**Background**

Builders of small inspection vehicles and bait boats need a compact electric thruster: a brushless motor with an open propeller, bolted to a strut outside the hull. It works in fresh and salt water, often over sand. Owners will rinse it in fresh water after use. We are a small-motor workshop and need 6,000 a year of the version that turns clockwise for ahead, seen from the end facing away from the strut.

**Goals**

- 500 rpm per volt, for existing controller settings.
- Full throttle with the vehicle held still: 21 N on 12 V for 132 W, and 33 N on 16.8 V, both continuous in water of 25 °C.
- Ahead thrust pushes toward the strut. Full throttle astern is allowed.
- A blade tip survives a 25 N knock.
- The owner can change a damaged propeller with one hand tool, leaving the motor on the strut.

**Constraints**

- Propeller circle: 70 mm at most. Length in front of the strut: 50 mm at most.
- Mass: 120 g at most, without leads.
- Depth: 100 m.
- Sand that gets in must be able to get out.
- Strut: four M3 screws in a cross, one pair 16 mm apart and the other 19 mm, entering 4 mm at most. The strut has a 9 mm hole on the axis.
- Controller: sensorless, reversible, limited to 20 A, inside the hull. It takes 3.5 mm bullet plugs. The hull entry has a 7 mm bore and lies 200 mm from the thruster.
- Factory cost: 22 dollars at most. Moulds and dies: 30,000 dollars in all. Assembly is by hand, with presses and jigs.

---

## What the ratings ask of the motor

500 rpm/V fixes the torque constant: 60 / (2π × 500) = 0.019 N m/A. At 12 V and 132 W the current is 11 A, so the torque is 0.21 N m. I match the propeller to take that at about 3,600 rpm, or 79 W at the shaft. An ideal propeller with this open area would give about 30 N from 79 W, so 21 N asks for 70% of the ideal. On 16.8 V I expect 17 A, 0.32 N m and 4,500 rpm.

The worst loads are 33 N along the axis either way, 0.32 N m, and 25 N on a blade tip.

## Where the motor sits, and where the water goes

| Layout | Result at the brief's limits |
|---|---|
| Propeller in front of the motor | The blades take 15 mm of axial depth. With a 38 mm motor that makes 53 mm, over the 50 allowed. |
| Sealed motor with a shaft seal | At 100 m the seal holds back 1 MPa on a fast shaft, and trapped air keeps heat in. It adds cost and a wearing part. |
| Flooded motor inside the propeller hub | 41.2 mm in front of the strut, screw heads and end play included. No pressure seal, and water cools the copper. **Chosen.** |

The magnets turn outside a fixed stator, so the hub slides straight over the rotor. Resin keeps water off the windings.

Water enters through three windows in the base and passes a 0.35 mm running gap. It leaves through four holes in the rotor cap and runs back along four flutes in the hub. The flutes stand at least 0.65 mm off the rotor, so a grain that passes the gap can leave.

## Copper that only water can cool

The stator has twelve teeth under fourteen magnets, with nine turns of 0.5 mm wire per tooth. Eight turns would give 562 rpm/V and ten 450.

At 17 A the wire carries 87 A/mm². The loss is 17² × 0.3 ohm × 1.28 for hot copper = 111 W. Alumina-filled resin gives an estimated 0.6 K/W to the water, so the copper sits about 67 K above it. I estimate the hottest turn at 102 °C, and 143 °C at 20 A, against 155 °C for class F insulation. Unfilled resin, at an estimated 1.1 K/W, would pass 155 °C already at 17 A.

## Thrust and torque take separate paths

Torque goes from magnets to steel ring to cap, then through four pegs on the hub's floor: 0.32 N m / (4 × 9.4 mm) = 8.5 N each. The shaft carries none of it.

Ahead thrust presses the hub on the cap. A shaft collar passes it to the front bearing and its shoulder in the base. Astern, two screws hold the propeller, where the thrust puts about 2 MPa on each plastic seat, and a clip and shim load the rear bearing. Tightening to 0.1 N m governs there: up to 200 N a screw, or 26 MPa. Creep and cracking under it must be worked out; a wider head and seat would lower it.

Plain polymer bushes would not rust, but sand would wear them and the rotor has only 0.35 mm to spare. I use two stainless ball bearings, 4 x 8 x 3 and 4 x 9 x 4 mm. Drain holes between them let the tube flood without driving water through them.

A 25 N tip knock bends the shaft by 25 × 30.5 = 763 N mm. At its 3.8 mm relief that is 142 MPa, below the roughly 205 MPa yield of annealed 316.

## A propeller that leaves a plain two-part mould

The swept diameter is 61 mm and the pitch 76 mm. Each blade spans 66° at most, so no blade hides another and the mould needs no slides. The cost aim decides this.

Between blades the parting face must climb back 15 mm. Three blades leave 49° for it, nearly 14 mm round the hub. Four such blades would leave 5 mm, too steep for the mould faces to close well.

The tip knock gives about 25 MPa at the blade root: 355 N mm on a section 21 mm long and 2 mm thick on average. Polycarbonate yields near 60 MPa, but is notch-sensitive, and the root has no fillet in the model yet. It needs one, and the sum repeated with the notch.

## Pieces and processes

| Piece | Material | Process and what it asks |
|---|---|---|
| Propeller | PC | Injection moulded; 1° draft on hub and bore |
| Rotor cap | Aluminium 6061-T6, anodised | Turned, then milled and drilled; spigot and shaft bore in one chucking |
| Rotor ring | Steel S355, plated and e-coated | Turned from tube |
| Shaft | Stainless steel 316 | Collar upset from wire, then turned and ground |
| Base | Aluminium 6061-T6, anodised | Turned, then milled and drilled |
| Laminations, 49 | Electrical steel M270-35A | Progressive die, justified by 294,000 a year |
| Three windings | Enamelled copper | One wire per phase, no joints between its coils |
| Grommet | EPDM | Moulded, one slide for the lead holes |
| Resin coat, rotor lining | Epoxy | Cast, the coat under vacuum |

The mass limit decides the aluminium. Base and cap hold about 6.7 cm³, and stainless steel would add 35 g, taking the thruster past 120 g.

Magnets, bearings, screws, clip, shim, leads, sleeves and plugs are bought.

## Getting three leads out and into the hull

The leads leave the fixed part, so no wire crosses the rotation. A tongue of the casting resin runs out with them and bonds to 10 mm of each lead's insulation. Their jackets are cross-linked PVC, because epoxy does not bond to silicone. A rubber grommet covers the tongue and eases bending.

The leads are 250 mm long. A sleeved plug measures 4.7 mm, so the three pass the 7 mm bore one after another. The plugs have no key: swapping two reverses the motor.

## Assembly and service

1. Bond the sheets, insulate and wind the teeth, solder the leads and cast the resin.
2. Slide the grommet onto the tongue, glue the stator on the base's tube and press in the bearings.
3. Press the shaft into the cap, tighten its set screw and press on the ring. Glue in the magnets with a comb jig at their free ends, cast the lining and balance.
4. Guide the rotor in against the magnets' pull, then fit shim and clip. End play is 0.15 mm.
5. Fit the propeller and its two screws, then the plugs.

A new propeller needs one cross-head driver. Bearings can be changed once the thruster is off the strut and the clip is out. A burnt winding cannot be repaired.

## Check against the brief

| Target | Verdict |
|---|---|
| 500 rpm/V | Calculated; to be tested |
| 21 N for 132 W; 33 N | Estimated; to be tested |
| Continuous duty at 25 °C, 20 A limit | 102 °C and 143 °C estimated; to be tested, also at the leads' PVC, commonly rated 105 °C |
| Clockwise ahead, thrust toward strut, full astern | Direction met: the blades drive water off the hub's face. Astern open until the screw seats are settled |
| 25 N tip knock | Not shown: 25 MPa in the blade without its notch, 142 MPa in the shaft; to be tested once the root has its fillet |
| Propeller change with one tool | Met, two screws |
| Circle 70 mm, length 50 mm | Met, 61 and 41.2 mm |
| 120 g | Met on estimates of 90 to 100 g; to be weighed |
| 100 m | No closed air space by design; to be tested |
| Sand can leave | Path open throughout; to be tested |
| Fresh and salt water | Not shown; bearings, coated ring and steel-to-aluminium joints need a salt-water run with rinsing |
| Strut | Met; M3 threads 4.5 mm deep, 7 mm clip in the 9 mm hole |
| Sensorless control, plugs, 7 mm bore, 200 mm | Met, 250 mm leads |
| 22 dollars; 30,000 dollars of tooling | Not costed. The slide-free propeller mould and the missing shaft seal serve them. Parts, labour, moulds and the lamination die must be priced before release. |
| 6,000 a year, hand assembly | Suited to presses and jigs; time not costed |

Three more weak spots stay open. The bearings run wet and depend on rinsing; the buyer must name the life they need. Nothing protects the winding if the motor runs loaded in air; I must ask for a cut-out in the controller. A blade is meant for the 25 N knock, but not a hand's full force; will spare propellers do for the buyer?

design.py (build123d, millimetres) builds the pieces and their assembly, and ends with product, the parts list, where each made piece names the folder of its shop programs. Its other words: bodies: what moves as one, the first standing still; joins: how the copies of a body hold; joints: a tree, each at 0 in the pose drawn; flexible: thin and springy; cables: drawn only; order: each copy with the way it comes from, and how far; show: about six seconds of the product at work; stands: false if it is held, hung or bolted down; mounted: what a wall, door or bench holds; part_of: the larger machine; in_place: wound, tied or threaded where it sits; carries: the load of its use; yearly: how many are made in a year; spec: the ratings, loads, sizes and flows of such a product; drives: what moves each axis; tools: tool points with their payload.

FILE: design.py
"""2838 flooded outrunner thruster, 500 rpm/V, with a three-blade cup propeller.

Every piece is built about its own z axis, with +z toward the closed face of the hub (the front).
A size named *_at is a depth behind that face.
"""
import functools
import math

from build123d import *


axis_height = 31
rotor_clock = 21
base_clock = -4

# Propeller
hub_d = 31.8
hub_length = 30
hub_end_wall = 2.5
hub_edge_r = 0.5
hub_bore, hub_floor_r = 28.2, 0.6
draft = 1  # the hub swells a little toward its parting line
opening_d = 10.8
screw_spacing = 19
screw_hole_d = 3.1
screw_seat_d = 4.4  # moulded in
gate_spot = (0.2, -10.2)
gate_dimple_d, gate_dimple_depth, gate_d = 1.9, 0.2, 1.2
# A flute in the bore at each vent of the cap lets water and grit out to the hub's mouth
flute_r, flute_depth, flute_draft = 11, 0.55, 0.7
# Hollow pegs on the hub's floor enter the cap's flood holes: they clock the propeller and carry its torque, 9 N each
peg_d, peg_wall, peg_height = 3.8, 1, 1.3
blades = 3
swept_d = 61
blade_pitch = 76
blade_at = 7.7
blade_corner_r = 0.5
blade_edge = 0.9  # a land in place of a sharp edge, so that the blade fills
# Blade sections: radius, angle of the front edge, angle that the blade spans, and thickness along the axis
blade_rows = [(15, 82, 66, 3.4), (18.5, 78.8, 53.5, 2.9), (22, 76.8, 42.4, 2.4), (25.5, 75.7, 33, 1.9), (29, 75.3, 26, 1.5), (32.5, 75.3, 21.5, 1.2)]
# The parting line follows the helix between these angles behind a blade's front edge
parting_run = (-5, 66)
# A fine ridge marks it from one blade's root to the next: these angles, and (radius, width along the axis) at its foot and crest
seam_run, seam_rows = (60, 123), [(15.8, 0.7), (16.35, 0.2)]

# Propeller screws, DIN 965 M2.5 x 7 (head 4.4 to 4.7): their heads stand proud of the hub's face.
# Tightened to 0.1 N m and locked by their patch, they carry only the thrust astern, 2 MPa on each seat.
screw_d, screw_pitch = 2.5, 0.45
screw_length = 7  # it ends inside the cap, 1.4 short of the resin
screw_head_d, screw_head_rim = 4.5, 0.5
screw_proud = screw_head_rim + (screw_head_d - screw_seat_d) / 2
cross_span, cross_width, cross_depth = 2.7, 0.7, 1.5
cross_angles = (-9, -31)

# Motor: 28 x 38 from the cap's face to the mounting face
motor_d = 28
motor_length = 38
shaft_d = 4
lead_in = 0.3
glue_gap = 0.05
# At full throttle with the vehicle at rest. Rated: 12 V, 3,600 rpm, 11 A. Peak: 16.8 V, 4,500 rpm, 17 A.
# From copper to water 0.6 K/W: in water of 25 C the hottest turn settles at 55 C rated, 102 C at the peak and 143 C at the controller's 20 A.
volts, rated_amps = 12, 11
rated_torque, peak_torque = 0.21, 0.32
rated_thrust, peak_thrust = 21, 33
tip_knock = 25

# Rotor ring and magnets
ring_bore = 26
ring_length = 22.5
poles = 14
magnet_width, magnet_length, magnet_bore = 4.2, 18, 23
# Facing grooves in ring and spigot fill with epoxy, which locks the press fit; the epoxy is left out
lock_groove_start, lock_groove_width, lock_groove_depth = 1.3, 0.8, 0.2

# Rotor cap
cap_plate, cap_edge = 4.5, 0.5
cap_bore = shaft_d - 0.03
spigot_d, spigot_length = ring_bore + 0.03, 3.5  # the ring's plating makes it 0.05 tight
finger_d, finger_height, finger_gap = ring_bore - 0.1, 4, magnet_width + 0.1
boss_d, boss_height = 7.5, 1
# Water comes in at the base through the running gap of 0.35, the narrowest place on its way, and is flung out through these holes into the hub's flutes
flood_angles, flood_hole_d, flood_hole_r = (50, 130, 230, 310), 4, 9.4
vent_d, vent_depth = 2.7, 4
grub_d, grub_pitch, grub_length, grub_angle = 2.5, 0.45, 4, 90
grub_key, grub_key_depth = 1.3, 1.5
grub_access_d, grub_access_depth = 2.7, 7
balance_depth = 5  # a blind hole opposite the set screw's balances it

# Bearings (outside, width, inner ring, bore of the outer ring), shim and DIN 6799 3.2 clip
front_bearing = (8, 3, 5.2, 6.8)
rear_bearing = (9, 4, 5.6, 7.4)
bearing_press = 0.01
race_depth, race_play, shield_thickness, shield_gap = 0.2, 0.03, 0.15, 0.1
shim_d, shim_bore, shim_thickness = 6, 4.1, 0.3
end_play = 0.15  # 0.05 to 0.3, given by the shaft's length from collar to groove
clip_d, clip_thickness, groove_d, groove_width = 7, 0.6, 3.2, 0.65
clip_throat, clip_mouth, clip_relief_r = 2.7, 3.4, 0.8

# Shaft
journal_d = shaft_d - 0.01  # g6: it slides through both bearings
shaft_length = 40
shaft_end_d = 3.6
collar_d, collar_length = 5.2, 1
shaft_relief_depth = 0.1

# Stator
teeth = 12
stator_d = 22
# The varnished sheets are stacked to a gauge, a sheet more or less, so that the stack is its length or up to 0.4 shorter
stack_length, laminations, lamination_thickness = 17.5, 49, 0.35
yoke_r, tooth_width = 6.2, 1.6
shoe_r, shoe_tip_r, slot_opening = 10.2, 10.5, 1.4
slot_corner_r, slot_overrun = 0.25, 0.6
insulation = 0.15
resin_skin = 0.15
resin_front, resin_rear, resin_edge_r = 2.9, 6.75, 0.8

# Winding: 9 turns of enamelled wire a tooth, in the order AabBCcaABbcC, joined in star
# With 1.73 T in the teeth and 7 pole pairs this gives 0.019 N m/A, which is 500 rpm/V; 0.3 ohm between two leads, cold.
wire_d = 0.5
wire_pitch, wire_bend_r, lane_bend_r = 0.6, 0.6, 3
inner_layer = [(6.6 + wire_pitch * k, 1.25) for k in range(6)]  # along the tooth, and from its middle
outer_layer = [(9.5 - wire_pitch * k, 1.8) for k in range(3)]
phase_coils = [(0, 1), (1, -1), (6, -1), (7, 1)]  # tooth, and sense of winding
crossover_rise = (0.4, 0.6)
# The wire runs from coil to coil behind the stack: on three levels, through corners at these radii
short_link_level, long_link_level, lead_level = 3.3, 3.9, 5.25
first_link_r, long_link_lane, last_link_lane = 8.4, (8.1, 7.8, 7.7, 7.6), (7,)
lead_lane, star_lane = (6.9, 6.9, 6.9), (8.9, 8.9, 8.9)
splice_length, splice_approach = 4, 1

base_plate = 4.5
base_edge = 1
rim_bore, rim_height = 24.5, 5.5
tube_d, tube_bore, tube_flat_depth = 10, 6.8, 0.3
shoulder_d = 11.6
relief_width, relief_depth = 0.6, 0.15
window_angles, window_width, window_r, window_depth = (45, 135, 315), 5, 9.5, 6.5
drain_d, drain_height = 1.5, 5.4  # behind each window: the tube floods, drains and is rinsed past its bearings, not through them
exit_angle, exit_width = 225, 11
# Standard face of 28 mm motors: four M3 in a cross, 16 and 19 mm apart. The vehicle's screws go 4 deep at most,
# and its strut has a hole of 9 for the shaft's tail and clip.
mount_d, mount_pitch = 3, 0.5
mount_holes = [(8, 0), (-8, 0), (0, 9.5), (0, -9.5)]

# Leads (18 AWG in cross-linked PVC, to which epoxy bonds), their joints, grommet and plugs
lead_d, lead_spacing = 2, 2.6
lead_offsets = {"U": 0, "V": lead_spacing, "W": -lead_spacing}
joint_r, solder_d, solder_lap = 10, 1.4, 2.5
sleeve_wall = 0.25
# A tongue of the resin runs out through the lead exit: it seals and anchors this length of each lead's insulation
potted_length = 10
tongue_root_r, tongue_width, tongue_height, tongue_edge_r = 7, 9, 3.4, 1
grommet_height, grommet_lip, grommet_lap, grommet_tail = 5, 0.8, 1, 4
grommet_squeeze = 0.4  # the lead exit presses the rubber onto the tongue by 17%
grommet_pinch = 0.2  # each lip springs against the rim
# 3.5 mm bullet plugs, as speed controllers take them; one after another they pass a hull penetrator with a bore of 7
plug_pin_d, plug_pin_length, plug_slit, plug_cup_d, plug_cup_length = 3.5, 8, 0.4, 4.2, 5
plug_sleeve_lap, plug_sleeve_neck, plug_spacing = 5, 2.5, 6
plug_spot, lead_straight_at, lead_loop_at, lead_bend_r = (1, 65), 100, 160, 7

# Depths behind the hub's face
cap_at = hub_end_wall
ring_at = cap_at + cap_plate
magnet_at = ring_at + spigot_length
stack_at = magnet_at + (magnet_length - stack_length) / 2
stack_end_at = stack_at + stack_length
collar_at = ring_at + boss_height
tube_at = collar_at + collar_length
mount_at = cap_at + motor_length
clip_at = mount_at + shim_thickness + end_play
groove_at = clip_at + clip_thickness - groove_width
grub_at = cap_at + cap_plate / 2

base_length = mount_at - tube_at
shoulder_height = mount_at - stack_end_at
lamination_pitch = (stack_length - lamination_thickness) / (laminations - 1)
tongue_end_r = joint_r + potted_length
stator_bore = tube_d + 2 * glue_gap
shoulder_room_d = shoulder_d + 2 * glue_gap
grommet_inner_r = rim_bore / 2 - grommet_lip
first_tooth = exit_angle - math.degrees(math.atan2(inner_layer[0][1], inner_layer[0][0]))
draft_slope = math.tan(math.radians(draft))
FRONT, REAR = (0, -1, 0), (0, 1, 0)
UP = (Align.CENTER, Align.CENTER, Align.MIN)
DOWN = (Align.CENTER, Align.CENTER, Align.MAX)


def polar(r, angle, z=0):
    return Vector(r, 0, z).rotate(Axis.Z, angle)


def section(*points):
    """Half section (radius, z) of a round piece, for revolving."""
    with BuildSketch(Plane.XZ) as sketch:
        with BuildLine():
            Polyline(*points, close=True)
        make_face()
    return sketch.sketch


# ---------------------------------------------------------------- propeller
def helix_z(turn):
    """Height of a blade's front face, so many degrees behind its front edge."""
    return -blade_at - blade_pitch * turn / 360


def blade_section(radius, front, span, thickness):
    """Section on the chord between the blade's edges: a helical face and an arched back."""
    start, end = polar(radius, front), polar(radius, front - span)
    face, back = [], []
    for k in range(9):
        spot = start + (end - start) * (k / 8)
        z = helix_z(front - math.degrees(math.atan2(spot.Y, spot.X)))
        arch = (thickness - blade_edge) * (1 - (k / 4 - 1) ** 2)
        face.append(spot + Vector(0, 0, z))
        back.append(spot + Vector(0, 0, z - blade_edge - arch))
    with BuildLine() as outline:
        Spline(*face)
        Line(face[-1], back[-1])
        Spline(*back[::-1])
        Line(back[0], face[0])
    return Face(outline.wire())


@functools.cache
def blade():
    with BuildPart() as part:
        loft([blade_section(*row) for row in blade_rows])
        Cylinder(swept_d / 2, hub_length, align=DOWN, rotation=(0, 0, 180), mode=Mode.INTERSECT)
        tip = part.faces().filter_by(GeomType.CYLINDER)[0]
        fillet(tip.edges().sort_by(SortBy.LENGTH)[:2], blade_corner_r)
    return part.part


def parting_z(turn):
    """The parting line follows a blade's root, then swings forward in an S to the next blade."""
    first, last = parting_run
    pitch_angle = 360 / blades
    turn = (turn - first) % pitch_angle + first
    swing = max(turn - last, 0) / (pitch_angle + first - last)
    return helix_z(turn - pitch_angle * swing ** 2 * (3 - 2 * swing)) - blade_edge / 2


def behind_parting(rings, depth):
    """All that lies behind the parting face, down to depth. rings: (radius, angle of the front edge), from outside in."""
    angles = range(0, 360, 4)

    def ring(radius, height):
        return Wire([Edge.make_spline([polar(radius, a, height(a)) for a in angles], periodic=True, parameters=[*angles, 360])])

    waves = [ring(radius, lambda a: parting_z(front - a)) for radius, front in rings]
    return Solid.make_loft([ring(rings[0][0], lambda a: -depth), *waves, ring(rings[-1][0], lambda a: 1 - hub_length)], ruled=True)


def hub_front():
    """The hub ahead of the parting line, with its rounded edge and the dimple of the gate."""
    with BuildPart() as part:
        Cone(hub_d / 2 + hub_length * draft_slope, hub_d / 2, hub_length, align=DOWN)
        fillet(part.edges().sort_by(Axis.Z)[-1], hub_edge_r)
        with Locations(gate_spot):
            Cone(gate_dimple_d / 2 - gate_dimple_depth, gate_dimple_d / 2, gate_dimple_depth, align=DOWN, mode=Mode.SUBTRACT)
            Cylinder(gate_d / 2, gate_dimple_depth, align=DOWN)
    return part.part


def hub_skirt():
    """The hub behind the parting line: its draft runs the other way, which leaves a fine step."""
    with BuildPart() as part:
        Cone(hub_d / 2, hub_d / 2 + hub_length * draft_slope, hub_length, align=DOWN)
    return part.part


def seam_section(turn):
    """Across the ridge, centred on the parting face, which leans as the blades' front edge does."""
    (root_r, root_front, *_), (next_r, next_front, *_) = blade_rows[:2]
    sides = []
    for r, width in seam_rows:
        share = (r - root_r) / (next_r - root_r)
        z = (1 - share) * parting_z(turn) + share * parting_z(turn + next_front - root_front)
        sides.append([polar(r, root_front - turn, z + way * width / 2) for way in (1, -1)])
    return Face(Wire.make_polygon([*sides[0], *sides[1][::-1]]))


@functools.cache
def seam():
    first, last = seam_run
    with BuildPart() as part:
        loft([seam_section(turn) for turn in range(first, last + 1, 3)])
    return part.part


def drafted_bore(r, angle, mouth_chamfer=0):
    """From the hub's floor to its mouth."""
    mouth = r + (hub_length - hub_end_wall) * math.tan(math.radians(angle))
    end = [(mouth, mouth_chamfer - hub_length)] if mouth_chamfer else []
    with BuildPart() as part:
        revolve(section((0, -hub_end_wall), (r, -hub_end_wall), *end, (mouth + mouth_chamfer, -hub_length), (0, -hub_length)), Axis.Z)
        fillet(part.faces().sort_by(Axis.Z)[-1].edges(), hub_floor_r)
    return part.part


def peg():
    r, lean = peg_d / 2, peg_height * draft_slope
    with BuildPart() as part:
        revolve(section((r - peg_wall, 0), (r, 0), (r - lean, lead_in - peg_height), (r - lead_in, -peg_height), (r - peg_wall + lean, -peg_height)), Axis.Z)
    return part.part


def hub_room():
    """The bore that takes the rotor, with a lead-in at its mouth, its flutes and its pegs."""
    bore, flute, one_peg = drafted_bore(hub_bore / 2, draft, lead_in), drafted_bore(flute_r, flute_draft), peg()
    with BuildPart() as part:
        add(bore)
        with Locations(*[Location(polar(hub_bore / 2 + flute_depth - flute_r, angle), angle + 180) for angle in flood_angles]):
            add(flute)
        with Locations(*[polar(flood_hole_r, angle, -hub_end_wall) for angle in flood_angles]):
            add(one_peg, mode=Mode.SUBTRACT)
    return part.part


def hub_holes():
    """The central opening, and the two screw holes with their seats."""
    seat = (screw_seat_d - screw_hole_d) / 2
    with BuildPart() as part:
        Cone(opening_d / 2 - hub_end_wall * draft_slope, opening_d / 2, hub_end_wall, align=DOWN)
        with PolarLocations(screw_spacing / 2, 2):
            Cylinder(screw_hole_d / 2, hub_end_wall, align=DOWN)
            Cone(screw_hole_d / 2, screw_seat_d / 2, seat, align=DOWN)
    return part.part


@functools.cache
def make_propeller():
    behind = behind_parting([row[:2] for row in blade_rows[1::-1]], hub_length + 1)
    front, skirt, one_blade, one_seam, cuts = hub_front(), hub_skirt() & behind, blade(), seam(), [hub_room(), hub_holes()]
    with BuildPart() as part:
        add(front)
        add(behind, mode=Mode.SUBTRACT)
        add(skirt)
        with PolarLocations(0, blades):
            add(one_blade)
            add(one_seam)
        add(cuts, mode=Mode.SUBTRACT)
    return part.part


def make_propeller_screw():
    """Countersunk cross-head screw; the top of its head is z = 0."""
    r, head_r = screw_d / 2, screw_head_d / 2
    with BuildPart() as part:
        revolve(section((0, 0), (head_r, 0), (head_r, -screw_head_rim), (r, r - head_r - screw_head_rim), (r, lead_in - screw_length), (r - lead_in, -screw_length), (0, -screw_length)), Axis.Z)
        fillet(part.faces().sort_by(Axis.Z)[-1].edges(), screw_head_rim / 2)
        for plane in (Plane.XZ, Plane.YZ):
            with BuildSketch(plane):
                Polygon((-cross_span / 2, 0), (-cross_width / 2, -cross_depth), (cross_width / 2, -cross_depth), (cross_span / 2, 0), align=None)
            extrude(amount=cross_width / 2, both=True, mode=Mode.SUBTRACT)
        Cone(cross_width / 3, cross_width, cross_depth, align=DOWN, mode=Mode.SUBTRACT)
    return part.part


# ---------------------------------------------------------------- rotor
def on_cap_rim(angle):
    """Where a radial hole enters the cap; z points outward."""
    return Plane(polar(motor_d / 2, angle, -cap_plate / 2), z_dir=polar(1, angle))


def make_rotor_cap():
    """Its front face is z = 0. Fingers on the spigot pilot the ring and space the magnets; the shaft's collar stops on the boss."""
    r, bore, gap = motor_d / 2, cap_bore / 2, finger_gap / 2
    boss_z, spigot_z = -cap_plate - boss_height, -cap_plate - spigot_length
    finger_z, notches = spigot_z - finger_height, PolarLocations(r, poles).locations
    with BuildPart() as part:
        revolve(section((bore, 0), (r - cap_edge, 0), (r, -cap_edge), (r, -cap_plate), (spigot_d / 2, -cap_plate), (spigot_d / 2, spigot_z + lead_in),
                        (finger_d / 2, spigot_z), (finger_d / 2, finger_z + lead_in), (finger_d / 2 - lead_in, finger_z), (magnet_bore / 2, finger_z),
                        (magnet_bore / 2, -cap_plate), (boss_d / 2, -cap_plate), (boss_d / 2, boss_z), (bore + lead_in, boss_z), (bore, boss_z + lead_in)), Axis.Z)
        # a notch for each magnet, with a lead-in on both sides
        flank = [(gap, spigot_z), (gap, finger_z + lead_in), (gap + lead_in, finger_z)]
        with BuildSketch(*[Plane(spot * Plane.YZ.location) for spot in notches]):
            Polygon(*[(-y, z) for y, z in flank], *flank[::-1], align=None)
        extrude(amount=magnet_bore / 2 - r - 1, mode=Mode.SUBTRACT)
        with PolarLocations(screw_spacing / 2, 2):
            Cylinder(screw_d / 2, cap_plate, align=DOWN, mode=Mode.SUBTRACT)
        with Locations(*[polar(flood_hole_r, angle) for angle in flood_angles]):
            CounterSinkHole(flood_hole_d / 2, flood_hole_d / 2 + lead_in, cap_plate, 90)
        with Locations(*[on_cap_rim(angle) for angle in flood_angles]):
            Cylinder(vent_d / 2, vent_depth, align=DOWN, mode=Mode.SUBTRACT)
        with Locations(on_cap_rim(grub_angle)):
            Cylinder(grub_d / 2, r, align=DOWN, mode=Mode.SUBTRACT)
            Cylinder(grub_access_d / 2, grub_access_depth, align=DOWN, mode=Mode.SUBTRACT)
        with Locations(on_cap_rim(grub_angle + 180)):
            Cylinder(grub_access_d / 2, balance_depth, align=DOWN, mode=Mode.SUBTRACT)
        with BuildSketch(Plane.XY.offset(-cap_plate - lock_groove_start)):
            Circle(r)
            Circle(spigot_d / 2 - lock_groove_depth, mode=Mode.SUBTRACT)
        extrude(amount=-lock_groove_width, mode=Mode.SUBTRACT)
    return part.part


def make_rotor_ring():
    """The steel back of the magnets; the end on the cap is z = 0."""
    r, bore = motor_d / 2, ring_bore / 2
    with BuildPart() as part:
        revolve(section((bore + lead_in, 0), (r, 0), (r, lead_in - ring_length), (r - lead_in, -ring_length), (bore + lead_in, -ring_length),
                        (bore, lead_in - ring_length), (bore, -lead_in)), Axis.Z)
        with Locations((0, 0, -lock_groove_start)):
            Cylinder(bore + lock_groove_depth, lock_groove_width, align=DOWN, mode=Mode.SUBTRACT)
    return part.part


def make_magnet():
    """An arc tile with parallel sides, on +x of the motor's axis."""
    with BuildPart() as part:
        with BuildSketch():
            Circle(ring_bore / 2 - glue_gap)
            Circle(magnet_bore / 2, mode=Mode.SUBTRACT)
            Rectangle(motor_d, magnet_width, align=(Align.MIN, Align.CENTER), mode=Mode.INTERSECT)
        extrude(amount=-magnet_length)
    return part.part


def make_rotor_lining():
    """Epoxy, cast against a mandrel: it fills the lanes between the magnets and the ring's mouth, and keeps the water off the ring's bore. z = 0 is the magnets' front."""
    r, bore, end = ring_bore / 2, magnet_bore / 2, magnet_at - ring_at - ring_length
    with BuildPart() as part:
        revolve(section((bore, -finger_height), (r, -finger_height), (r, end + lead_in), (r + lead_in, end), (bore + lead_in, end), (bore, end + lead_in)), Axis.Z)
        with PolarLocations(r, poles):
            Box(magnet_width, magnet_width, magnet_length, align=DOWN, mode=Mode.SUBTRACT)
    return part.part


def make_shaft():
    """Its front end is z = 0. The collar ends the press into the cap and bears on the front bearing. It carries no torque, so it goes in at any angle."""
    r, end_r, collar_z = journal_d / 2, shaft_end_d / 2, cap_at - collar_at
    with BuildPart() as part:
        revolve(section((0, 0), (end_r, 0), (r, -lead_in), (r, collar_z), (collar_d / 2, collar_z), (collar_d / 2, collar_z - collar_length), (r, collar_z - collar_length),
                        (r, lead_in - shaft_length), (end_r, -shaft_length), (0, -shaft_length)), Axis.Z)
        # a relief on each side of the collar, and the clip's groove
        relief_d = shaft_d - 2 * shaft_relief_depth
        for z, d, width in ((collar_z + relief_width, relief_d, relief_width), (collar_z - collar_length, relief_d, relief_width), (cap_at - groove_at, groove_d, groove_width)):
            with BuildSketch(Plane.XY.offset(z)):
                Circle(shaft_d)
                Circle(d / 2, mode=Mode.SUBTRACT)
            extrude(amount=-width, mode=Mode.SUBTRACT)
    return part.part


def make_set_screw():
    """ISO 4026 M2.5 x 4."""
    with BuildPart() as part:
        Cylinder(grub_d / 2, grub_length, align=DOWN)
        chamfer(part.edges().sort_by(Axis.Z)[0], lead_in)
        with BuildSketch():
            RegularPolygon(grub_key / 2, 6, major_radius=False)
        extrude(amount=-grub_key_depth, mode=Mode.SUBTRACT)
    return part.part


def ball_track(inner, outer):
    """Radius of the balls' circle and of a ball."""
    return (inner + outer) / 4, (outer - inner) / 4 + race_depth


def make_inner_ring(outside, width, inner, outer):
    track_r, ball_r = ball_track(inner, outer)
    with BuildPart() as part:
        Cylinder(inner / 2, width, align=UP)
        Cylinder(shaft_d / 2, width, align=UP, mode=Mode.SUBTRACT)
        with Locations((0, 0, width / 2)):
            Torus(track_r, ball_r + race_play, mode=Mode.SUBTRACT)
    return part.part


def make_outer_ring(outside, width, inner, outer):
    """The outer ring with its two sunk shields and its balls."""
    r, shield, edge = outside / 2, inner / 2 + shield_gap, shield_thickness
    with BuildPart() as part:
        revolve(section((outer / 2, 0), (r - edge, 0), (r, edge), (r, width - edge), (r - edge, width), (outer / 2, width),
                        (outer / 2, width - edge), (shield, width - edge), (shield, width - 2 * edge), (outer / 2, width - 2 * edge),
                        (outer / 2, 2 * edge), (shield, 2 * edge), (shield, edge), (outer / 2, edge)), Axis.Z)
        with Locations((0, 0, width / 2)):
            Torus(*ball_track(inner, outer))
    return part.part


def make_shim():
    with BuildPart() as part:
        Cylinder(shim_d / 2, shim_thickness, align=UP)
        Cylinder(shim_bore / 2, shim_thickness, align=UP, mode=Mode.SUBTRACT)
    return part.part


def make_clip():
    """DIN 6799 3.2, open toward +x."""
    throat, mouth = clip_throat / 2, clip_mouth / 2
    with BuildPart() as part:
        with BuildSketch():
            Circle(clip_d / 2)
            Circle(groove_d / 2, mode=Mode.SUBTRACT)
            Polygon((0, -throat), (throat, -throat), (clip_d / 2, -mouth), (clip_d / 2, mouth), (throat, throat), (0, throat), align=None, mode=Mode.SUBTRACT)
            with PolarLocations(groove_d / 2, 2, start_angle=120, angular_range=240):
                Circle(clip_relief_r, mode=Mode.SUBTRACT)
        extrude(amount=clip_thickness)
    return part.part


# ---------------------------------------------------------------- base
def make_base():
    """Its mounting face is z = 0. The tube carries both bearings inside and the stator outside."""
    r, rim_top = motor_d / 2, base_plate + rim_height
    front_seat, rear_seat = (front_bearing[0] - bearing_press) / 2, (rear_bearing[0] - bearing_press) / 2
    front_floor, relief_r = base_length - front_bearing[1], tube_d / 2 - relief_depth
    with BuildPart() as part:
        revolve(section((rear_seat + lead_in, 0), (r - base_edge, 0), (r, base_edge), (r, rim_top - lead_in), (r - lead_in, rim_top), (rim_bore / 2, rim_top),
                        (rim_bore / 2, base_plate), (shoulder_d / 2, base_plate), (shoulder_d / 2, shoulder_height), (relief_r, shoulder_height),
                        (relief_r, shoulder_height + relief_width), (tube_d / 2, shoulder_height + relief_width),
                        (tube_d / 2, base_length - lead_in), (tube_d / 2 - lead_in, base_length), (front_seat + lead_in, base_length),
                        (front_seat, base_length - lead_in), (front_seat, front_floor), (tube_bore / 2, front_floor), (tube_bore / 2, rear_bearing[1]),
                        (rear_seat, rear_bearing[1]), (rear_seat, lead_in)), Axis.Z)
        # the flat that clocks the stator and takes its torque
        with Locations((0, tube_d / 2, shoulder_height)):
            Box(tube_d, 2 * tube_flat_depth, base_length, align=UP, mode=Mode.SUBTRACT)
        # windows that flood and drain the motor
        with BuildSketch():
            for angle in window_angles:
                with Locations(polar(r, angle)):
                    SlotCenterToCenter(2 * (r - window_r), window_width, rotation=angle)
        extrude(amount=window_depth, mode=Mode.SUBTRACT)
        with Locations(*[Plane(polar(shoulder_d / 2, angle, drain_height), z_dir=polar(1, angle)) for angle in window_angles]):
            Cylinder(drain_d / 2, shoulder_d / 2, align=DOWN, mode=Mode.SUBTRACT)
        # lead exit
        with Locations(Location(polar(r, exit_angle, base_plate), (0, 0, exit_angle))):
            Box(exit_width, exit_width, rim_height, align=UP, mode=Mode.SUBTRACT)
        with Locations(*mount_holes):
            Cylinder(mount_d / 2, base_plate, align=UP, mode=Mode.SUBTRACT)
    return part.part


def tongue(level):
    """The resin round the leads, on +x of the motor's axis."""
    with BuildPart() as part:
        with BuildSketch(Plane.YZ.offset(tongue_root_r)):
            with Locations((0, level)):
                RectangleRounded(tongue_width, tongue_height, tongue_edge_r)
        extrude(amount=tongue_end_r - tongue_root_r)
    return part.part


def grommet_body():
    """A lip on each side of the rim, a tapered tail that eases the leads' bending, and a lead-in on the side that goes into the lead exit first."""
    half, tail, tip = (exit_width + grommet_squeeze) / 2, tongue_width / 2, tongue_end_r + grommet_tail
    with BuildPart() as part:
        with BuildSketch():
            Circle(motor_d / 2 + grommet_lip)
            Rectangle(motor_d + 2 * grommet_lip, exit_width + 2 * grommet_lap, align=(Align.MIN, Align.CENTER), mode=Mode.INTERSECT)
            with BuildSketch(mode=Mode.SUBTRACT):
                Circle(motor_d / 2 - grommet_pinch)
                Circle(rim_bore / 2 + grommet_pinch, mode=Mode.SUBTRACT)
            Polygon((0, -half), (tongue_end_r, -half), (tip, -tail), (tip, tail), (tongue_end_r, half), (0, half), align=None)
            Circle(grommet_inner_r, mode=Mode.SUBTRACT)
        extrude(amount=grommet_height)
        chamfer(part.faces().sort_by(Axis.Z)[0].edges().filter_by(Axis.X).filter_by_position(Axis.X, 0, motor_d / 2), lead_in)
    return part.part


def make_grommet():
    """A boot over the resin's tongue. Drawn unsqueezed, on +x of the motor's axis."""
    body, pocket = grommet_body(), tongue(grommet_height / 2)
    with BuildPart() as part:
        add(body)
        add(pocket, mode=Mode.SUBTRACT)
        with BuildSketch(Plane.YZ.offset(tongue_end_r)):
            with Locations(*[(offset, grommet_height / 2) for offset in lead_offsets.values()]):
                Circle(lead_d / 2)
        extrude(amount=grommet_tail, mode=Mode.SUBTRACT)
    return part.part


# ---------------------------------------------------------------- stator; z = 0 is the rear of the stack
def slot_corners():
    """Corners (x, y) of the slot that lies on +x, from its root out through its opening."""
    half = 180 / teeth

    def on_flank(r):
        return polar(r, half - math.degrees(math.asin(tooth_width / 2 / r)))

    side = [on_flank(yoke_r), on_flank(shoe_r), polar(shoe_r, half / 2), Vector(shoe_tip_r, slot_opening / 2), Vector(stator_d / 2 + slot_overrun, slot_opening / 2)]
    return [(p.X, -p.Y) for p in side] + [(p.X, p.Y) for p in side[::-1]]


def slots(lining=0):
    """All slots, made smaller by the thickness of their lining."""
    with BuildSketch() as one:
        Polygon(*slot_corners(), align=None)
        fillet(one.vertices(), slot_corner_r)
        if lining:
            offset(amount=-lining)
    with BuildSketch() as sketch:
        with PolarLocations(0, teeth, start_angle=first_tooth + 180 / teeth):
            add(one.sketch)
    return sketch.sketch


def stator_outline(lining=0):
    openings = slots(lining)
    with BuildSketch() as sketch:
        Circle(stator_d / 2)
        add(openings, mode=Mode.SUBTRACT)
    return sketch.sketch


def bore_outline():
    """The stator's bore, with the flat that keys it to the tube."""
    with BuildSketch() as sketch:
        Circle(stator_bore / 2)
        with Locations((0, stator_bore / 2)):
            Rectangle(stator_bore, 2 * tube_flat_depth, mode=Mode.SUBTRACT)
    return sketch.sketch


def make_lamination():
    outline, bore = stator_outline(), bore_outline()
    with BuildPart() as part:
        extrude(outline, amount=lamination_thickness)
        extrude(bore, amount=lamination_thickness, mode=Mode.SUBTRACT)
    return part.part


def insulated_stack():
    outline = stator_outline(insulation)
    with BuildPart() as part:
        extrude(outline.moved(Pos(0, 0, -insulation)), amount=stack_length + 2 * insulation)
        Cylinder(shoulder_room_d / 2, 3 * stack_length, mode=Mode.SUBTRACT)
    return part.part


def make_tooth_insulation():
    """Epoxy powder, fused onto the slots and both ends of the stack."""
    body, steel = insulated_stack(), stator_outline()
    with BuildPart() as part:
        add(body)
        extrude(steel, amount=stack_length, mode=Mode.SUBTRACT)
    return part.part


def tooth_angle(tooth):
    return first_tooth + tooth * 360 / teeth


def coil_legs(tooth, sense):
    """Where the wire runs through the two slots beside a tooth, in the order of winding."""
    return [Vector(x, side * y).rotate(Axis.Z, tooth_angle(tooth)) for x, y in inner_layer + outer_layer for side in (sense, -sense)]


def end_turns(legs):
    """Corners (point, radius) of the half turns from leg to leg; at the rear, the outer layer crosses over the inner one."""
    corners, last_inner = [], 2 * len(inner_layer) - 1
    for k, (a, b) in enumerate(zip(legs, legs[1:])):
        r = (b - a).length / 2
        rise = 0 if k < last_inner else crossover_rise[k > last_inner]
        z = -insulation - rise - r if k % 2 else stack_length + insulation + r
        corners += [(a + Vector(0, 0, z), r), (b + Vector(0, 0, z), r)]
    return corners


def angle_of(point):
    return math.degrees(math.atan2(point.Y, point.X))


def lane(start, end, way, radii):
    """Corners of a run round the tube between two points, anticlockwise for way = 1."""
    turn = (way * (angle_of(end) - angle_of(start))) % 360
    return [(polar(r, angle_of(start) + way * turn * (k + 1) / (len(radii) + 1)), lane_bend_r) for k, r in enumerate(radii)]


def link(level, start, between, end):
    """Corners of a run behind the coils, with the bends at its two ends."""
    return [(point + Vector(0, 0, -level), r) for point, r in [(start, wire_bend_r), *between, (end, wire_bend_r)]]


def splice_frame():
    """Middle of the star point's lap splice; x points outward and y along the wires."""
    end = coil_legs(*phase_coils[-1])[-1]
    angle = angle_of(end) + math.degrees(math.asin((splice_length / 2 + splice_approach) / end.length))
    return Location(polar(end.dot(polar(1, angle)), angle), (0, 0, angle))


def lead_joint(side):
    """Where a lead's insulation ends; z points out along the lead."""
    return Rot(0, 0, exit_angle) * Location((joint_r, side, -lead_level), (0, 90, 0))


def winding_corners(phase):
    """One phase as a single wire: from its lead's joint round four teeth to the star point."""
    number = list(lead_offsets).index(phase)
    coils = [coil_legs(tooth + number * teeth // 3, sense) for tooth, sense in phase_coils]
    start, end = coils[0][0], coils[-1][-1]
    side = lead_offsets[phase]

    joint = lead_joint(side).position + Vector(0, 0, lead_level)
    elbow = Vector(math.sqrt(start.length ** 2 - side ** 2), side).rotate(Axis.Z, exit_angle)
    way_in = [(elbow, wire_bend_r), *lane(elbow, start, math.copysign(1, side), lead_lane)] if side else []
    corners = link(lead_level, joint, way_in, start)

    first, second, third, fourth = coils
    corners += end_turns(first) + link(short_link_level, first[-1], [(second[0].normalized() * first_link_r, wire_bend_r)], second[0])
    corners += end_turns(second) + link(long_link_level, second[-1], lane(second[-1], third[0], 1, long_link_lane), third[0])
    corners += end_turns(third) + link(short_link_level, third[-1], lane(third[-1], fourth[0], 1, last_link_lane), fourth[0])
    corners += end_turns(fourth)

    # V comes to the splice from one side, U and W from the other
    across, way = {"U": (0, 1), "V": (-wire_d, -1), "W": (wire_d, 1)}[phase]
    mouth, tip = [(splice_frame() * Pos(across, way * y)).position for y in (-splice_length / 2 - 2 * splice_approach, splice_length / 2)]
    way_out = [*lane(end, mouth, way, star_lane), (mouth, lane_bend_r / 2)] if across else []
    return corners + link(lead_level, end, way_out, tip)


def winding_path(phase):
    corners = winding_corners(phase)
    with BuildLine() as path:
        here = corners[0][0]
        for (before, _), (corner, r), (after, _) in zip(corners, corners[1:], corners[2:]):
            into, out = (corner - before).normalized(), (after - corner).normalized()
            cut = r * math.tan(math.radians(into.get_angle(out)) / 2)
            if (corner - into * cut - here).length > 1e-6:
                Line(here, corner - into * cut)
            here = corner + out * cut
            TangentArc(corner - into * cut, here, tangent=into)
        Line(here, corners[-1][0])
    return path.wire()


@functools.cache
def make_winding(phase):
    path = winding_path(phase)
    with BuildPart() as part:
        with BuildSketch(Plane(path @ 0, z_dir=path % 0)):
            Circle(wire_d / 2)
        sweep(path=path)
    return part.part


def make_solder_joint():
    """The lead's bared strands, lapped round the bared end of a winding and soldered."""
    with BuildPart() as part:
        Cylinder(solder_d / 2, solder_lap, align=DOWN)
        Cylinder(wire_d / 2, solder_lap, align=DOWN, mode=Mode.SUBTRACT)
    return part.part


def make_lead_sleeve(hollow=True):
    """Shrunk over a solder joint, to keep it from its neighbours while the resin is cast. It leaves the lead's insulation, which ends at z = 0, to the resin."""
    with BuildPart() as part:
        Cylinder(solder_d / 2 + sleeve_wall, solder_lap, align=DOWN)
        if hollow:
            Cylinder(solder_d / 2, solder_lap, align=DOWN, mode=Mode.SUBTRACT)
    return part.part


def make_star_sleeve(hollow=True):
    """Shrunk over the three wires of the star point, which lie side by side along y."""
    with BuildPart() as part:
        with BuildSketch(Plane.XZ):
            SlotOverall(3 * wire_d + 2 * sleeve_wall, wire_d + 2 * sleeve_wall)
            if hollow:
                SlotOverall(3 * wire_d, wire_d, mode=Mode.SUBTRACT)
        extrude(amount=splice_length / 2 + sleeve_wall, both=True)
    return part.part


lead_joints = [lead_joint(side) for side in lead_offsets.values()]
star_joint = Pos(0, 0, -lead_level) * splice_frame()


def make_resin_coat():
    """Cast under vacuum in a split mould, before the stator goes on its tube. It fills the slots, and covers teeth, coils and joints."""
    r, front = stator_d / 2 + resin_skin, stack_length + resin_front
    covered = [insulated_stack(), star_joint * make_star_sleeve(False), *[joint * make_lead_sleeve(False) for joint in lead_joints]]
    wires, bore, outlet = [make_winding(phase) for phase in lead_offsets], bore_outline(), Rot(0, 0, exit_angle) * tongue(-lead_level)
    room = shoulder_room_d / 2
    with BuildPart() as part:
        # the chamfer in the bore leads onto the tube and leaves its drains open
        revolve(section((room, resin_edge_r - resin_rear), (room + resin_edge_r, -resin_rear), (r, -resin_rear), (r, front), (0, front), (0, stack_length), (room, stack_length)), Axis.Z)
        fillet(part.edges().filter_by(GeomType.CIRCLE).group_by(SortBy.RADIUS)[-1], resin_edge_r)
        extrude(bore, amount=front, mode=Mode.SUBTRACT)
        add(outlet)
        with Locations(*lead_joints):
            Cylinder(lead_d / 2, potted_length, align=UP, mode=Mode.SUBTRACT)
        add(covered, mode=Mode.SUBTRACT)
        add(wires, mode=Mode.SUBTRACT)
    return part.part


def make_plug():
    """A solder cup and a slit, springy pin; the lead enters at z = 0."""
    cup_r, pin_r, tip = plug_cup_d / 2, plug_pin_d / 2, plug_cup_length + plug_pin_length
    with BuildPart() as part:
        revolve(section((0, 0), (cup_r, 0), (cup_r, plug_cup_length), (pin_r, plug_cup_length), (pin_r, tip), (0, tip)), Axis.Z)
        fillet(part.edges().sort_by(Axis.Z)[-1], pin_r / 2)
        with Locations((0, 0, tip)), PolarLocations(0, 2, angular_range=180):
            Box(plug_pin_d, plug_slit, plug_pin_length - pin_r, align=DOWN, mode=Mode.SUBTRACT)
    return part.part


def make_plug_sleeve():
    """Shrunk over a plug's cup and the end of its lead."""
    inside = [(plug_cup_d / 2, plug_cup_length), (plug_cup_d / 2, 0), (plug_sleeve_neck / 2, -plug_sleeve_lap / 2), (plug_sleeve_neck / 2, -plug_sleeve_lap)]
    with BuildPart() as part:
        revolve(section(*inside, *[(r + sleeve_wall, z) for r, z in inside[::-1]]), Axis.Z)
    return part.part


# ---------------------------------------------------------------- assembly
def depth(at, clock=0):
    """Place on the motor's axis, so far behind the hub's face."""
    return Location((0, at, axis_height), (90, 0, 0)) * Rot(0, 0, clock)


stator_place = depth(stack_end_at, base_clock)


def plug_place(side):
    return Location((plug_spot[0] + side / lead_spacing * plug_spacing, plug_spot[1], plug_cup_d / 2 + sleeve_wall), (90, 0, 0))


def lead_way(side):
    """A lead from its joint, out through the grommet, back past the base, and down in a loop to its plug."""
    frame = stator_place * Rot(0, 0, exit_angle) * Pos(0, side, -lead_level)
    origin = frame.position
    outward, back, up = (frame * Pos(1, 0, 0)).position - origin, Vector(REAR), Vector(0, 0, 1)
    clear = origin + outward * (tongue_end_r + grommet_tail)
    pole = plug_place(side).position
    loop = Vector(pole.X, lead_loop_at, pole.Z + lead_bend_r)
    way = [((stator_place * lead_joint(side)).position, outward), (clear, outward), (clear + (outward + back) * lead_bend_r, back),
           (Vector(loop.X, lead_straight_at, loop.Z + lead_bend_r), back), (loop + up * lead_bend_r, back), (loop + back * lead_bend_r, -up),
           (loop - up * lead_bend_r, -back), (pole + back * plug_sleeve_lap, -back), (pole, -back)]
    return [["stator", list(point), list(direction)] for point, direction in way]


def radial(angle):
    """The direction away from the axis at that angle, as seen from the front."""
    return math.cos(math.radians(angle)), 0, math.sin(math.radians(angle))


def copies(name, count):
    return [f"{name}-{k + 1}" for k in range(count)]


def fitted(copy, way, travel):
    return {"put": copy if isinstance(copy, list) else [copy], "from": list(way), "travel": travel}


if __name__ == "__main__":
    screw, magnet, lamination = make_propeller_screw(), make_magnet(), make_lamination()
    solder_joint, lead_sleeve, plug, plug_sleeve = make_solder_joint(), make_lead_sleeve(), make_plug(), make_plug_sleeve()
    assembly = Compound(children=[
        depth(mount_at, base_clock) * make_base(),  # Base-1
        depth(mount_at - base_plate, base_clock + exit_angle) * make_grommet(),  # Grommet-1
        *[stator_place * Pos(0, 0, k * lamination_pitch) * lamination for k in range(laminations)],  # Lamination
        stator_place * make_tooth_insulation(),  # Tooth insulation-1
        stator_place * make_winding("U"),  # Winding U-1
        stator_place * make_winding("V"),  # Winding V-1
        stator_place * make_winding("W"),  # Winding W-1
        *[stator_place * joint * solder_joint for joint in lead_joints],  # Solder joint
        *[stator_place * joint * lead_sleeve for joint in lead_joints],  # Lead sleeve
        stator_place * star_joint * make_star_sleeve(),  # Star sleeve-1
        stator_place * make_resin_coat(),  # Resin coat-1
        depth(tube_at + front_bearing[1]) * make_outer_ring(*front_bearing),  # Front bearing outer ring-1
        depth(tube_at + front_bearing[1]) * make_inner_ring(*front_bearing),  # Front bearing inner ring-1
        depth(mount_at) * make_outer_ring(*rear_bearing),  # Rear bearing outer ring-1
        depth(mount_at) * make_inner_ring(*rear_bearing),  # Rear bearing inner ring-1
        depth(cap_at, rotor_clock) * make_rotor_cap(),  # Rotor cap-1
        depth(cap_at, rotor_clock) * make_shaft(),  # Shaft-1
        depth(grub_at, rotor_clock) * Location((0, journal_d / 2 + grub_length, 0), (-90, 0, 0)) * make_set_screw(),  # Set screw-1
        depth(ring_at, rotor_clock) * make_rotor_ring(),  # Rotor ring-1
        *[depth(magnet_at, rotor_clock + k * 360 / poles) * magnet for k in range(poles)],  # Magnet
        depth(magnet_at, rotor_clock) * make_rotor_lining(),  # Rotor lining-1
        depth(mount_at + shim_thickness) * make_shim(),  # Shim-1
        depth(clip_at + clip_thickness) * make_clip(),  # E-clip-1
        depth(0, rotor_clock) * make_propeller(),  # Propeller-1
        *[depth(-screw_proud, rotor_clock) * Location((side * screw_spacing / 2, 0), angle) * screw for side, angle in zip((1, -1), cross_angles)],  # Propeller screw
        *[plug_place(side) * plug for side in lead_offsets.values()],  # Plug
        *[plug_place(side) * plug_sleeve for side in lead_offsets.values()],  # Plug sleeve
    ])

stack, magnets = copies("Lamination", laminations), copies("Magnet", poles)
windings = [f"Winding {phase}-1" for phase in lead_offsets]
solder_joints, lead_sleeves = copies("Solder joint", len(windings)), copies("Lead sleeve", len(windings))
plugs, plug_sleeves = copies("Plug", len(windings)), copies("Plug sleeve", len(windings))
hub_centre = [0, 0, axis_height]
blade_tip = list((depth(0, rotor_clock) * Pos(polar(swept_d / 2 - 1, blade_rows[-2][1] - blade_rows[-2][2] / 2, helix_z(blade_rows[-2][2] / 2)))).position)
front_bearing_name = "stainless ball bearing SMR84ZZ, 4 x 8 x 3, with water-resistant grease"
rear_bearing_name = "stainless ball bearing S684ZZ, 4 x 9 x 4, with water-resistant grease"

product = {
    "name": "2838 underwater brushless thruster, 500 KV",
    "yearly": 6000,
    "part_of": "remotely operated underwater vehicle",
    "stands": False,
    "mounted": ["Base-1"],
    "pieces": {
        "Propeller": {"folder": "propeller", "material": "PC", "finish": "#0c58b8 plastic"},
        "Rotor cap": {"folder": "rotor_cap", "material": "aluminium 6061-T6", "finish": "black anodised",
                      "threads": [*[{"male": False, "d": screw_d, "pitch": screw_pitch, "from": [side * screw_spacing / 2, 0, 0], "to": [side * screw_spacing / 2, 0, -cap_plate]} for side in (1, -1)],
                                  {"male": False, "d": grub_d, "pitch": grub_pitch, "from": [0, motor_d / 2 - grub_access_depth, -cap_plate / 2], "to": [0, cap_bore / 2, -cap_plate / 2]}]},
        "Rotor ring": {"folder": "rotor_ring", "material": "structural steel S355", "finish": "black paint"},
        "Shaft": {"folder": "shaft", "material": "stainless steel 316", "finish": "stainless steel"},
        "Base": {"folder": "base", "material": "aluminium 6061-T6", "finish": "black anodised",
                 "threads": [{"male": False, "d": mount_d, "pitch": mount_pitch, "from": [x, y, 0], "to": [x, y, base_plate]} for x, y in mount_holes]},
        "Lamination": {"folder": "lamination", "material": "electrical steel M270-35A", "finish": "steel"},
        **{f"Winding {phase}": {"folder": f"winding_{phase.lower()}", "material": "copper", "finish": "copper", "flexible": True} for phase in lead_offsets},
        "Grommet": {"folder": "grommet", "material": "rubber EPDM", "finish": "black rubber"},
        "Magnet": {"bought": "neodymium arc magnet N42SH, 25.9 x 23 x 4.2 x 18, nickel under clear epoxy", "material": "neodymium", "finish": "nickel", "grams": 0.83},  # north and south face inward by turns
        "Tooth insulation": {"bought": "epoxy resin powder for slot insulation, class F", "material": "epoxy", "finish": "#2f7d4f plastic", "grams": 0.6},
        "Resin coat": {"bought": "alumina-filled epoxy potting resin, 1 W/m K, class F", "material": "epoxy", "finish": "black plastic", "grams": 7.4},
        "Rotor lining": {"bought": "epoxy casting resin for immersion", "material": "epoxy", "finish": "black plastic", "grams": 0.55},
        "Solder joint": {"bought": "lead-free solder Sn99Cu1", "material": "tin", "finish": "tin", "grams": 0.03},
        "Lead sleeve": {"bought": "thin-wall heat-shrink sleeve 2.4/1.2, wall 0.25", "material": "polyolefin", "finish": "black plastic", "grams": 0.01},
        "Star sleeve": {"bought": "thin-wall heat-shrink sleeve 1.6/0.8, wall 0.25", "material": "polyolefin", "finish": "black plastic", "grams": 0.01},
        "Front bearing outer ring": {"bought": front_bearing_name, "material": "stainless steel", "finish": "stainless steel", "grams": 0.4},
        "Front bearing inner ring": {"bought": front_bearing_name, "material": "stainless steel", "finish": "stainless steel", "grams": 0.2},
        "Rear bearing outer ring": {"bought": rear_bearing_name, "material": "stainless steel", "finish": "stainless steel", "grams": 0.65},
        "Rear bearing inner ring": {"bought": rear_bearing_name, "material": "stainless steel", "finish": "stainless steel", "grams": 0.35},
        "Shim": {"bought": "stainless shim washer 4 x 6 x 0.3", "material": "stainless steel", "finish": "stainless steel", "grams": 0.03},
        "E-clip": {"bought": "DIN6799 3.2", "material": "stainless steel", "finish": "stainless steel"},
        "Set screw": {"bought": "ISO4026 M2.5x4", "material": "stainless steel", "finish": "stainless steel"},
        "Propeller screw": {"bought": "countersunk cross-head screw DIN 965 M2.5 x 7, stainless A4, with nylon locking patch", "material": "stainless steel", "finish": "stainless steel", "grams": 0.32,
                            "threads": [{"male": True, "d": screw_d, "pitch": screw_pitch, "from": [0, 0, -screw_head_rim - (screw_head_d - screw_d) / 2], "to": [0, 0, -screw_length]}]},
        # The plugs mate inside the hull. They have no key, since swapping two of them is how the rotation is reversed.
        "Plug": {"bought": "gold-plated bullet plug 3.5 mm, 40 A", "material": "brass", "finish": "gold", "grams": 0.7},
        "Plug sleeve": {"bought": "thin-wall heat-shrink sleeve 5/2.5, wall 0.25", "material": "polyolefin", "finish": "black plastic", "grams": 0.03},
    },
    "bodies": {
        "stator": ["Base-1"],
        "rotor": ["Rotor cap-1", "Shaft-1", "Set screw-1", "Rotor ring-1", *magnets, "Rotor lining-1", "Front bearing inner ring-1", "Rear bearing inner ring-1", "Shim-1", "E-clip-1",
                  "Propeller-1", *copies("Propeller screw", 2)],
    },
    "joins": [
        *[[a, b, "glue"] for a, b in zip(stack, stack[1:])],  # the strip's self-bonding varnish, baked under pressure
        *[[sheet, "Base-1", "glue"] for sheet in stack[2:]],
        ["Tooth insulation-1", stack[0], "glue"],
        ["Tooth insulation-1", stack[-1], "glue"],
        ["Resin coat-1", "Tooth insulation-1", "glue"],
        ["Resin coat-1", "Base-1", "glue"],
        *[[winding, "Resin coat-1", "glue"] for winding in windings],
        *[[windings[0], other, "solder"] for other in windings[1:]],
        *[[joint, winding, "solder"] for joint, winding in zip(solder_joints, windings)],
        *[[sleeve, "Resin coat-1", "glue"] for sleeve in [*lead_sleeves, "Star sleeve-1"]],
        *[[sleeve, plug, "press"] for sleeve, plug in zip(plug_sleeves, plugs)],  # shrunk on
        ["Grommet-1", "Base-1", "press"],
        ["Front bearing outer ring-1", "Base-1", "press"],
        ["Rear bearing outer ring-1", "Base-1", "press"],
        ["Shaft-1", "Rotor cap-1", "press"],
        ["Rotor ring-1", "Rotor cap-1", "press"],  # pressed and bonded
        *[[tile, "Rotor ring-1", "glue"] for tile in magnets],
        ["Rotor lining-1", "Rotor ring-1", "glue"],
        ["E-clip-1", "Shaft-1", "snap"],
    ],
    # Ahead is clockwise as seen from the front: the water leaves over the hub's face, and the thrust pushes toward the base.
    "joints": [{"name": "propeller", "type": "hinge", "on": "stator", "moves": "rotor", "at": [0, tube_at, axis_height], "axis": list(REAR)}],
    "drives": [{"joint": "propeller", "by": [windings[0], magnets[0]], "rated": rated_torque, "peak": peak_torque, "speed": 36000, "brake": False}],
    "tools": [{"on": "Propeller-1", "at": hub_centre, "payload_kg": rated_thrust / 10}],
    "carries": [{"on": ["Propeller-1"], "newtons": peak_thrust, "way": list(REAR)}],
    # Supply: 11.1 to 16.8 V from the vehicle's battery, through its fuse, main switch and a sensorless 20 A controller in the hull.
    # Motor: plugs U, V, W (40 A) -> three 18 AWG leads -> solder joints -> windings -> star point; 11 A rated, 17 A peak.
    # There is no brake, encoder, sensor or board: the controller reads the idle phase, and a neutral command stops it.
    # The leads are 250 long outside the grommet; the vehicle takes them through its hull in a potted penetrator of its own.
    "cables": [{"d": lead_d, "finish": "black rubber", "through": lead_way(side)} for side in lead_offsets.values()],
    "order": [
        {"group": "stator", "steps": [
            {"put": [stack[0]]},
            *[fitted(sheet, FRONT, 10) for sheet in stack[1:]],
            {"put": ["Tooth insulation-1"], "in_place": "poured"},  # sprayed on as powder and fused
            *[{"put": [winding], "in_place": "wound"} for winding in windings],
            {"put": ["Star sleeve-1"], "in_place": "threaded"},
            fitted(solder_joints, radial(base_clock + exit_angle), 10),  # the leads are soldered on here
            fitted(lead_sleeves, radial(base_clock + exit_angle), 10),
            {"put": ["Resin coat-1"], "in_place": "poured"},
            fitted("Grommet-1", radial(base_clock + exit_angle), 15),  # slid along the leads
        ]},
        {"group": "rotor", "steps": [
            {"put": ["Rotor cap-1"]},
            fitted("Shaft-1", REAR, 15),
            fitted("Set screw-1", radial(rotor_clock + grub_angle), 16),
            fitted("Rotor ring-1", REAR, 40),
            fitted(magnets, REAR, 35),  # through a comb jig in the ring's mouth, which stays until the glue has set
            {"put": ["Rotor lining-1"], "in_place": "poured"},
        ]},
        {"put": ["Base-1"]},
        fitted("@stator", FRONT, 30),
        fitted(["Front bearing outer ring-1", "Front bearing inner ring-1"], FRONT, 10),
        fitted(["Rear bearing outer ring-1", "Rear bearing inner ring-1"], REAR, 10),
        fitted("@rotor", FRONT, 40),
        fitted("Shim-1", REAR, 8),
        fitted("E-clip-1", (-1, 0, 0), 20),
        fitted("Propeller-1", FRONT, 32),
        fitted(copies("Propeller screw", 2), FRONT, 12),
        fitted(plugs, REAR, 25),
        fitted(plug_sleeves, REAR, 15),  # slid along the leads and shrunk
    ],
    "show": [{"move": {"propeller": 360}, "seconds": 1.5}, {"move": {"propeller": 1440}, "seconds": 2.5, "steady": True}, {"move": {"propeller": 720}, "seconds": 2}],
    "spec": {"grams": 90, "volts": volts, "watts": volts * rated_amps,
             "loads": [{"joint": "propeller", "newton_metres": peak_torque},
                       {"on": "Propeller-1", "newtons": peak_thrust, "way": list(FRONT), "at": hub_centre},
                       {"on": "Propeller-1", "newtons": tip_knock, "way": list(REAR), "at": blade_tip}]},
}
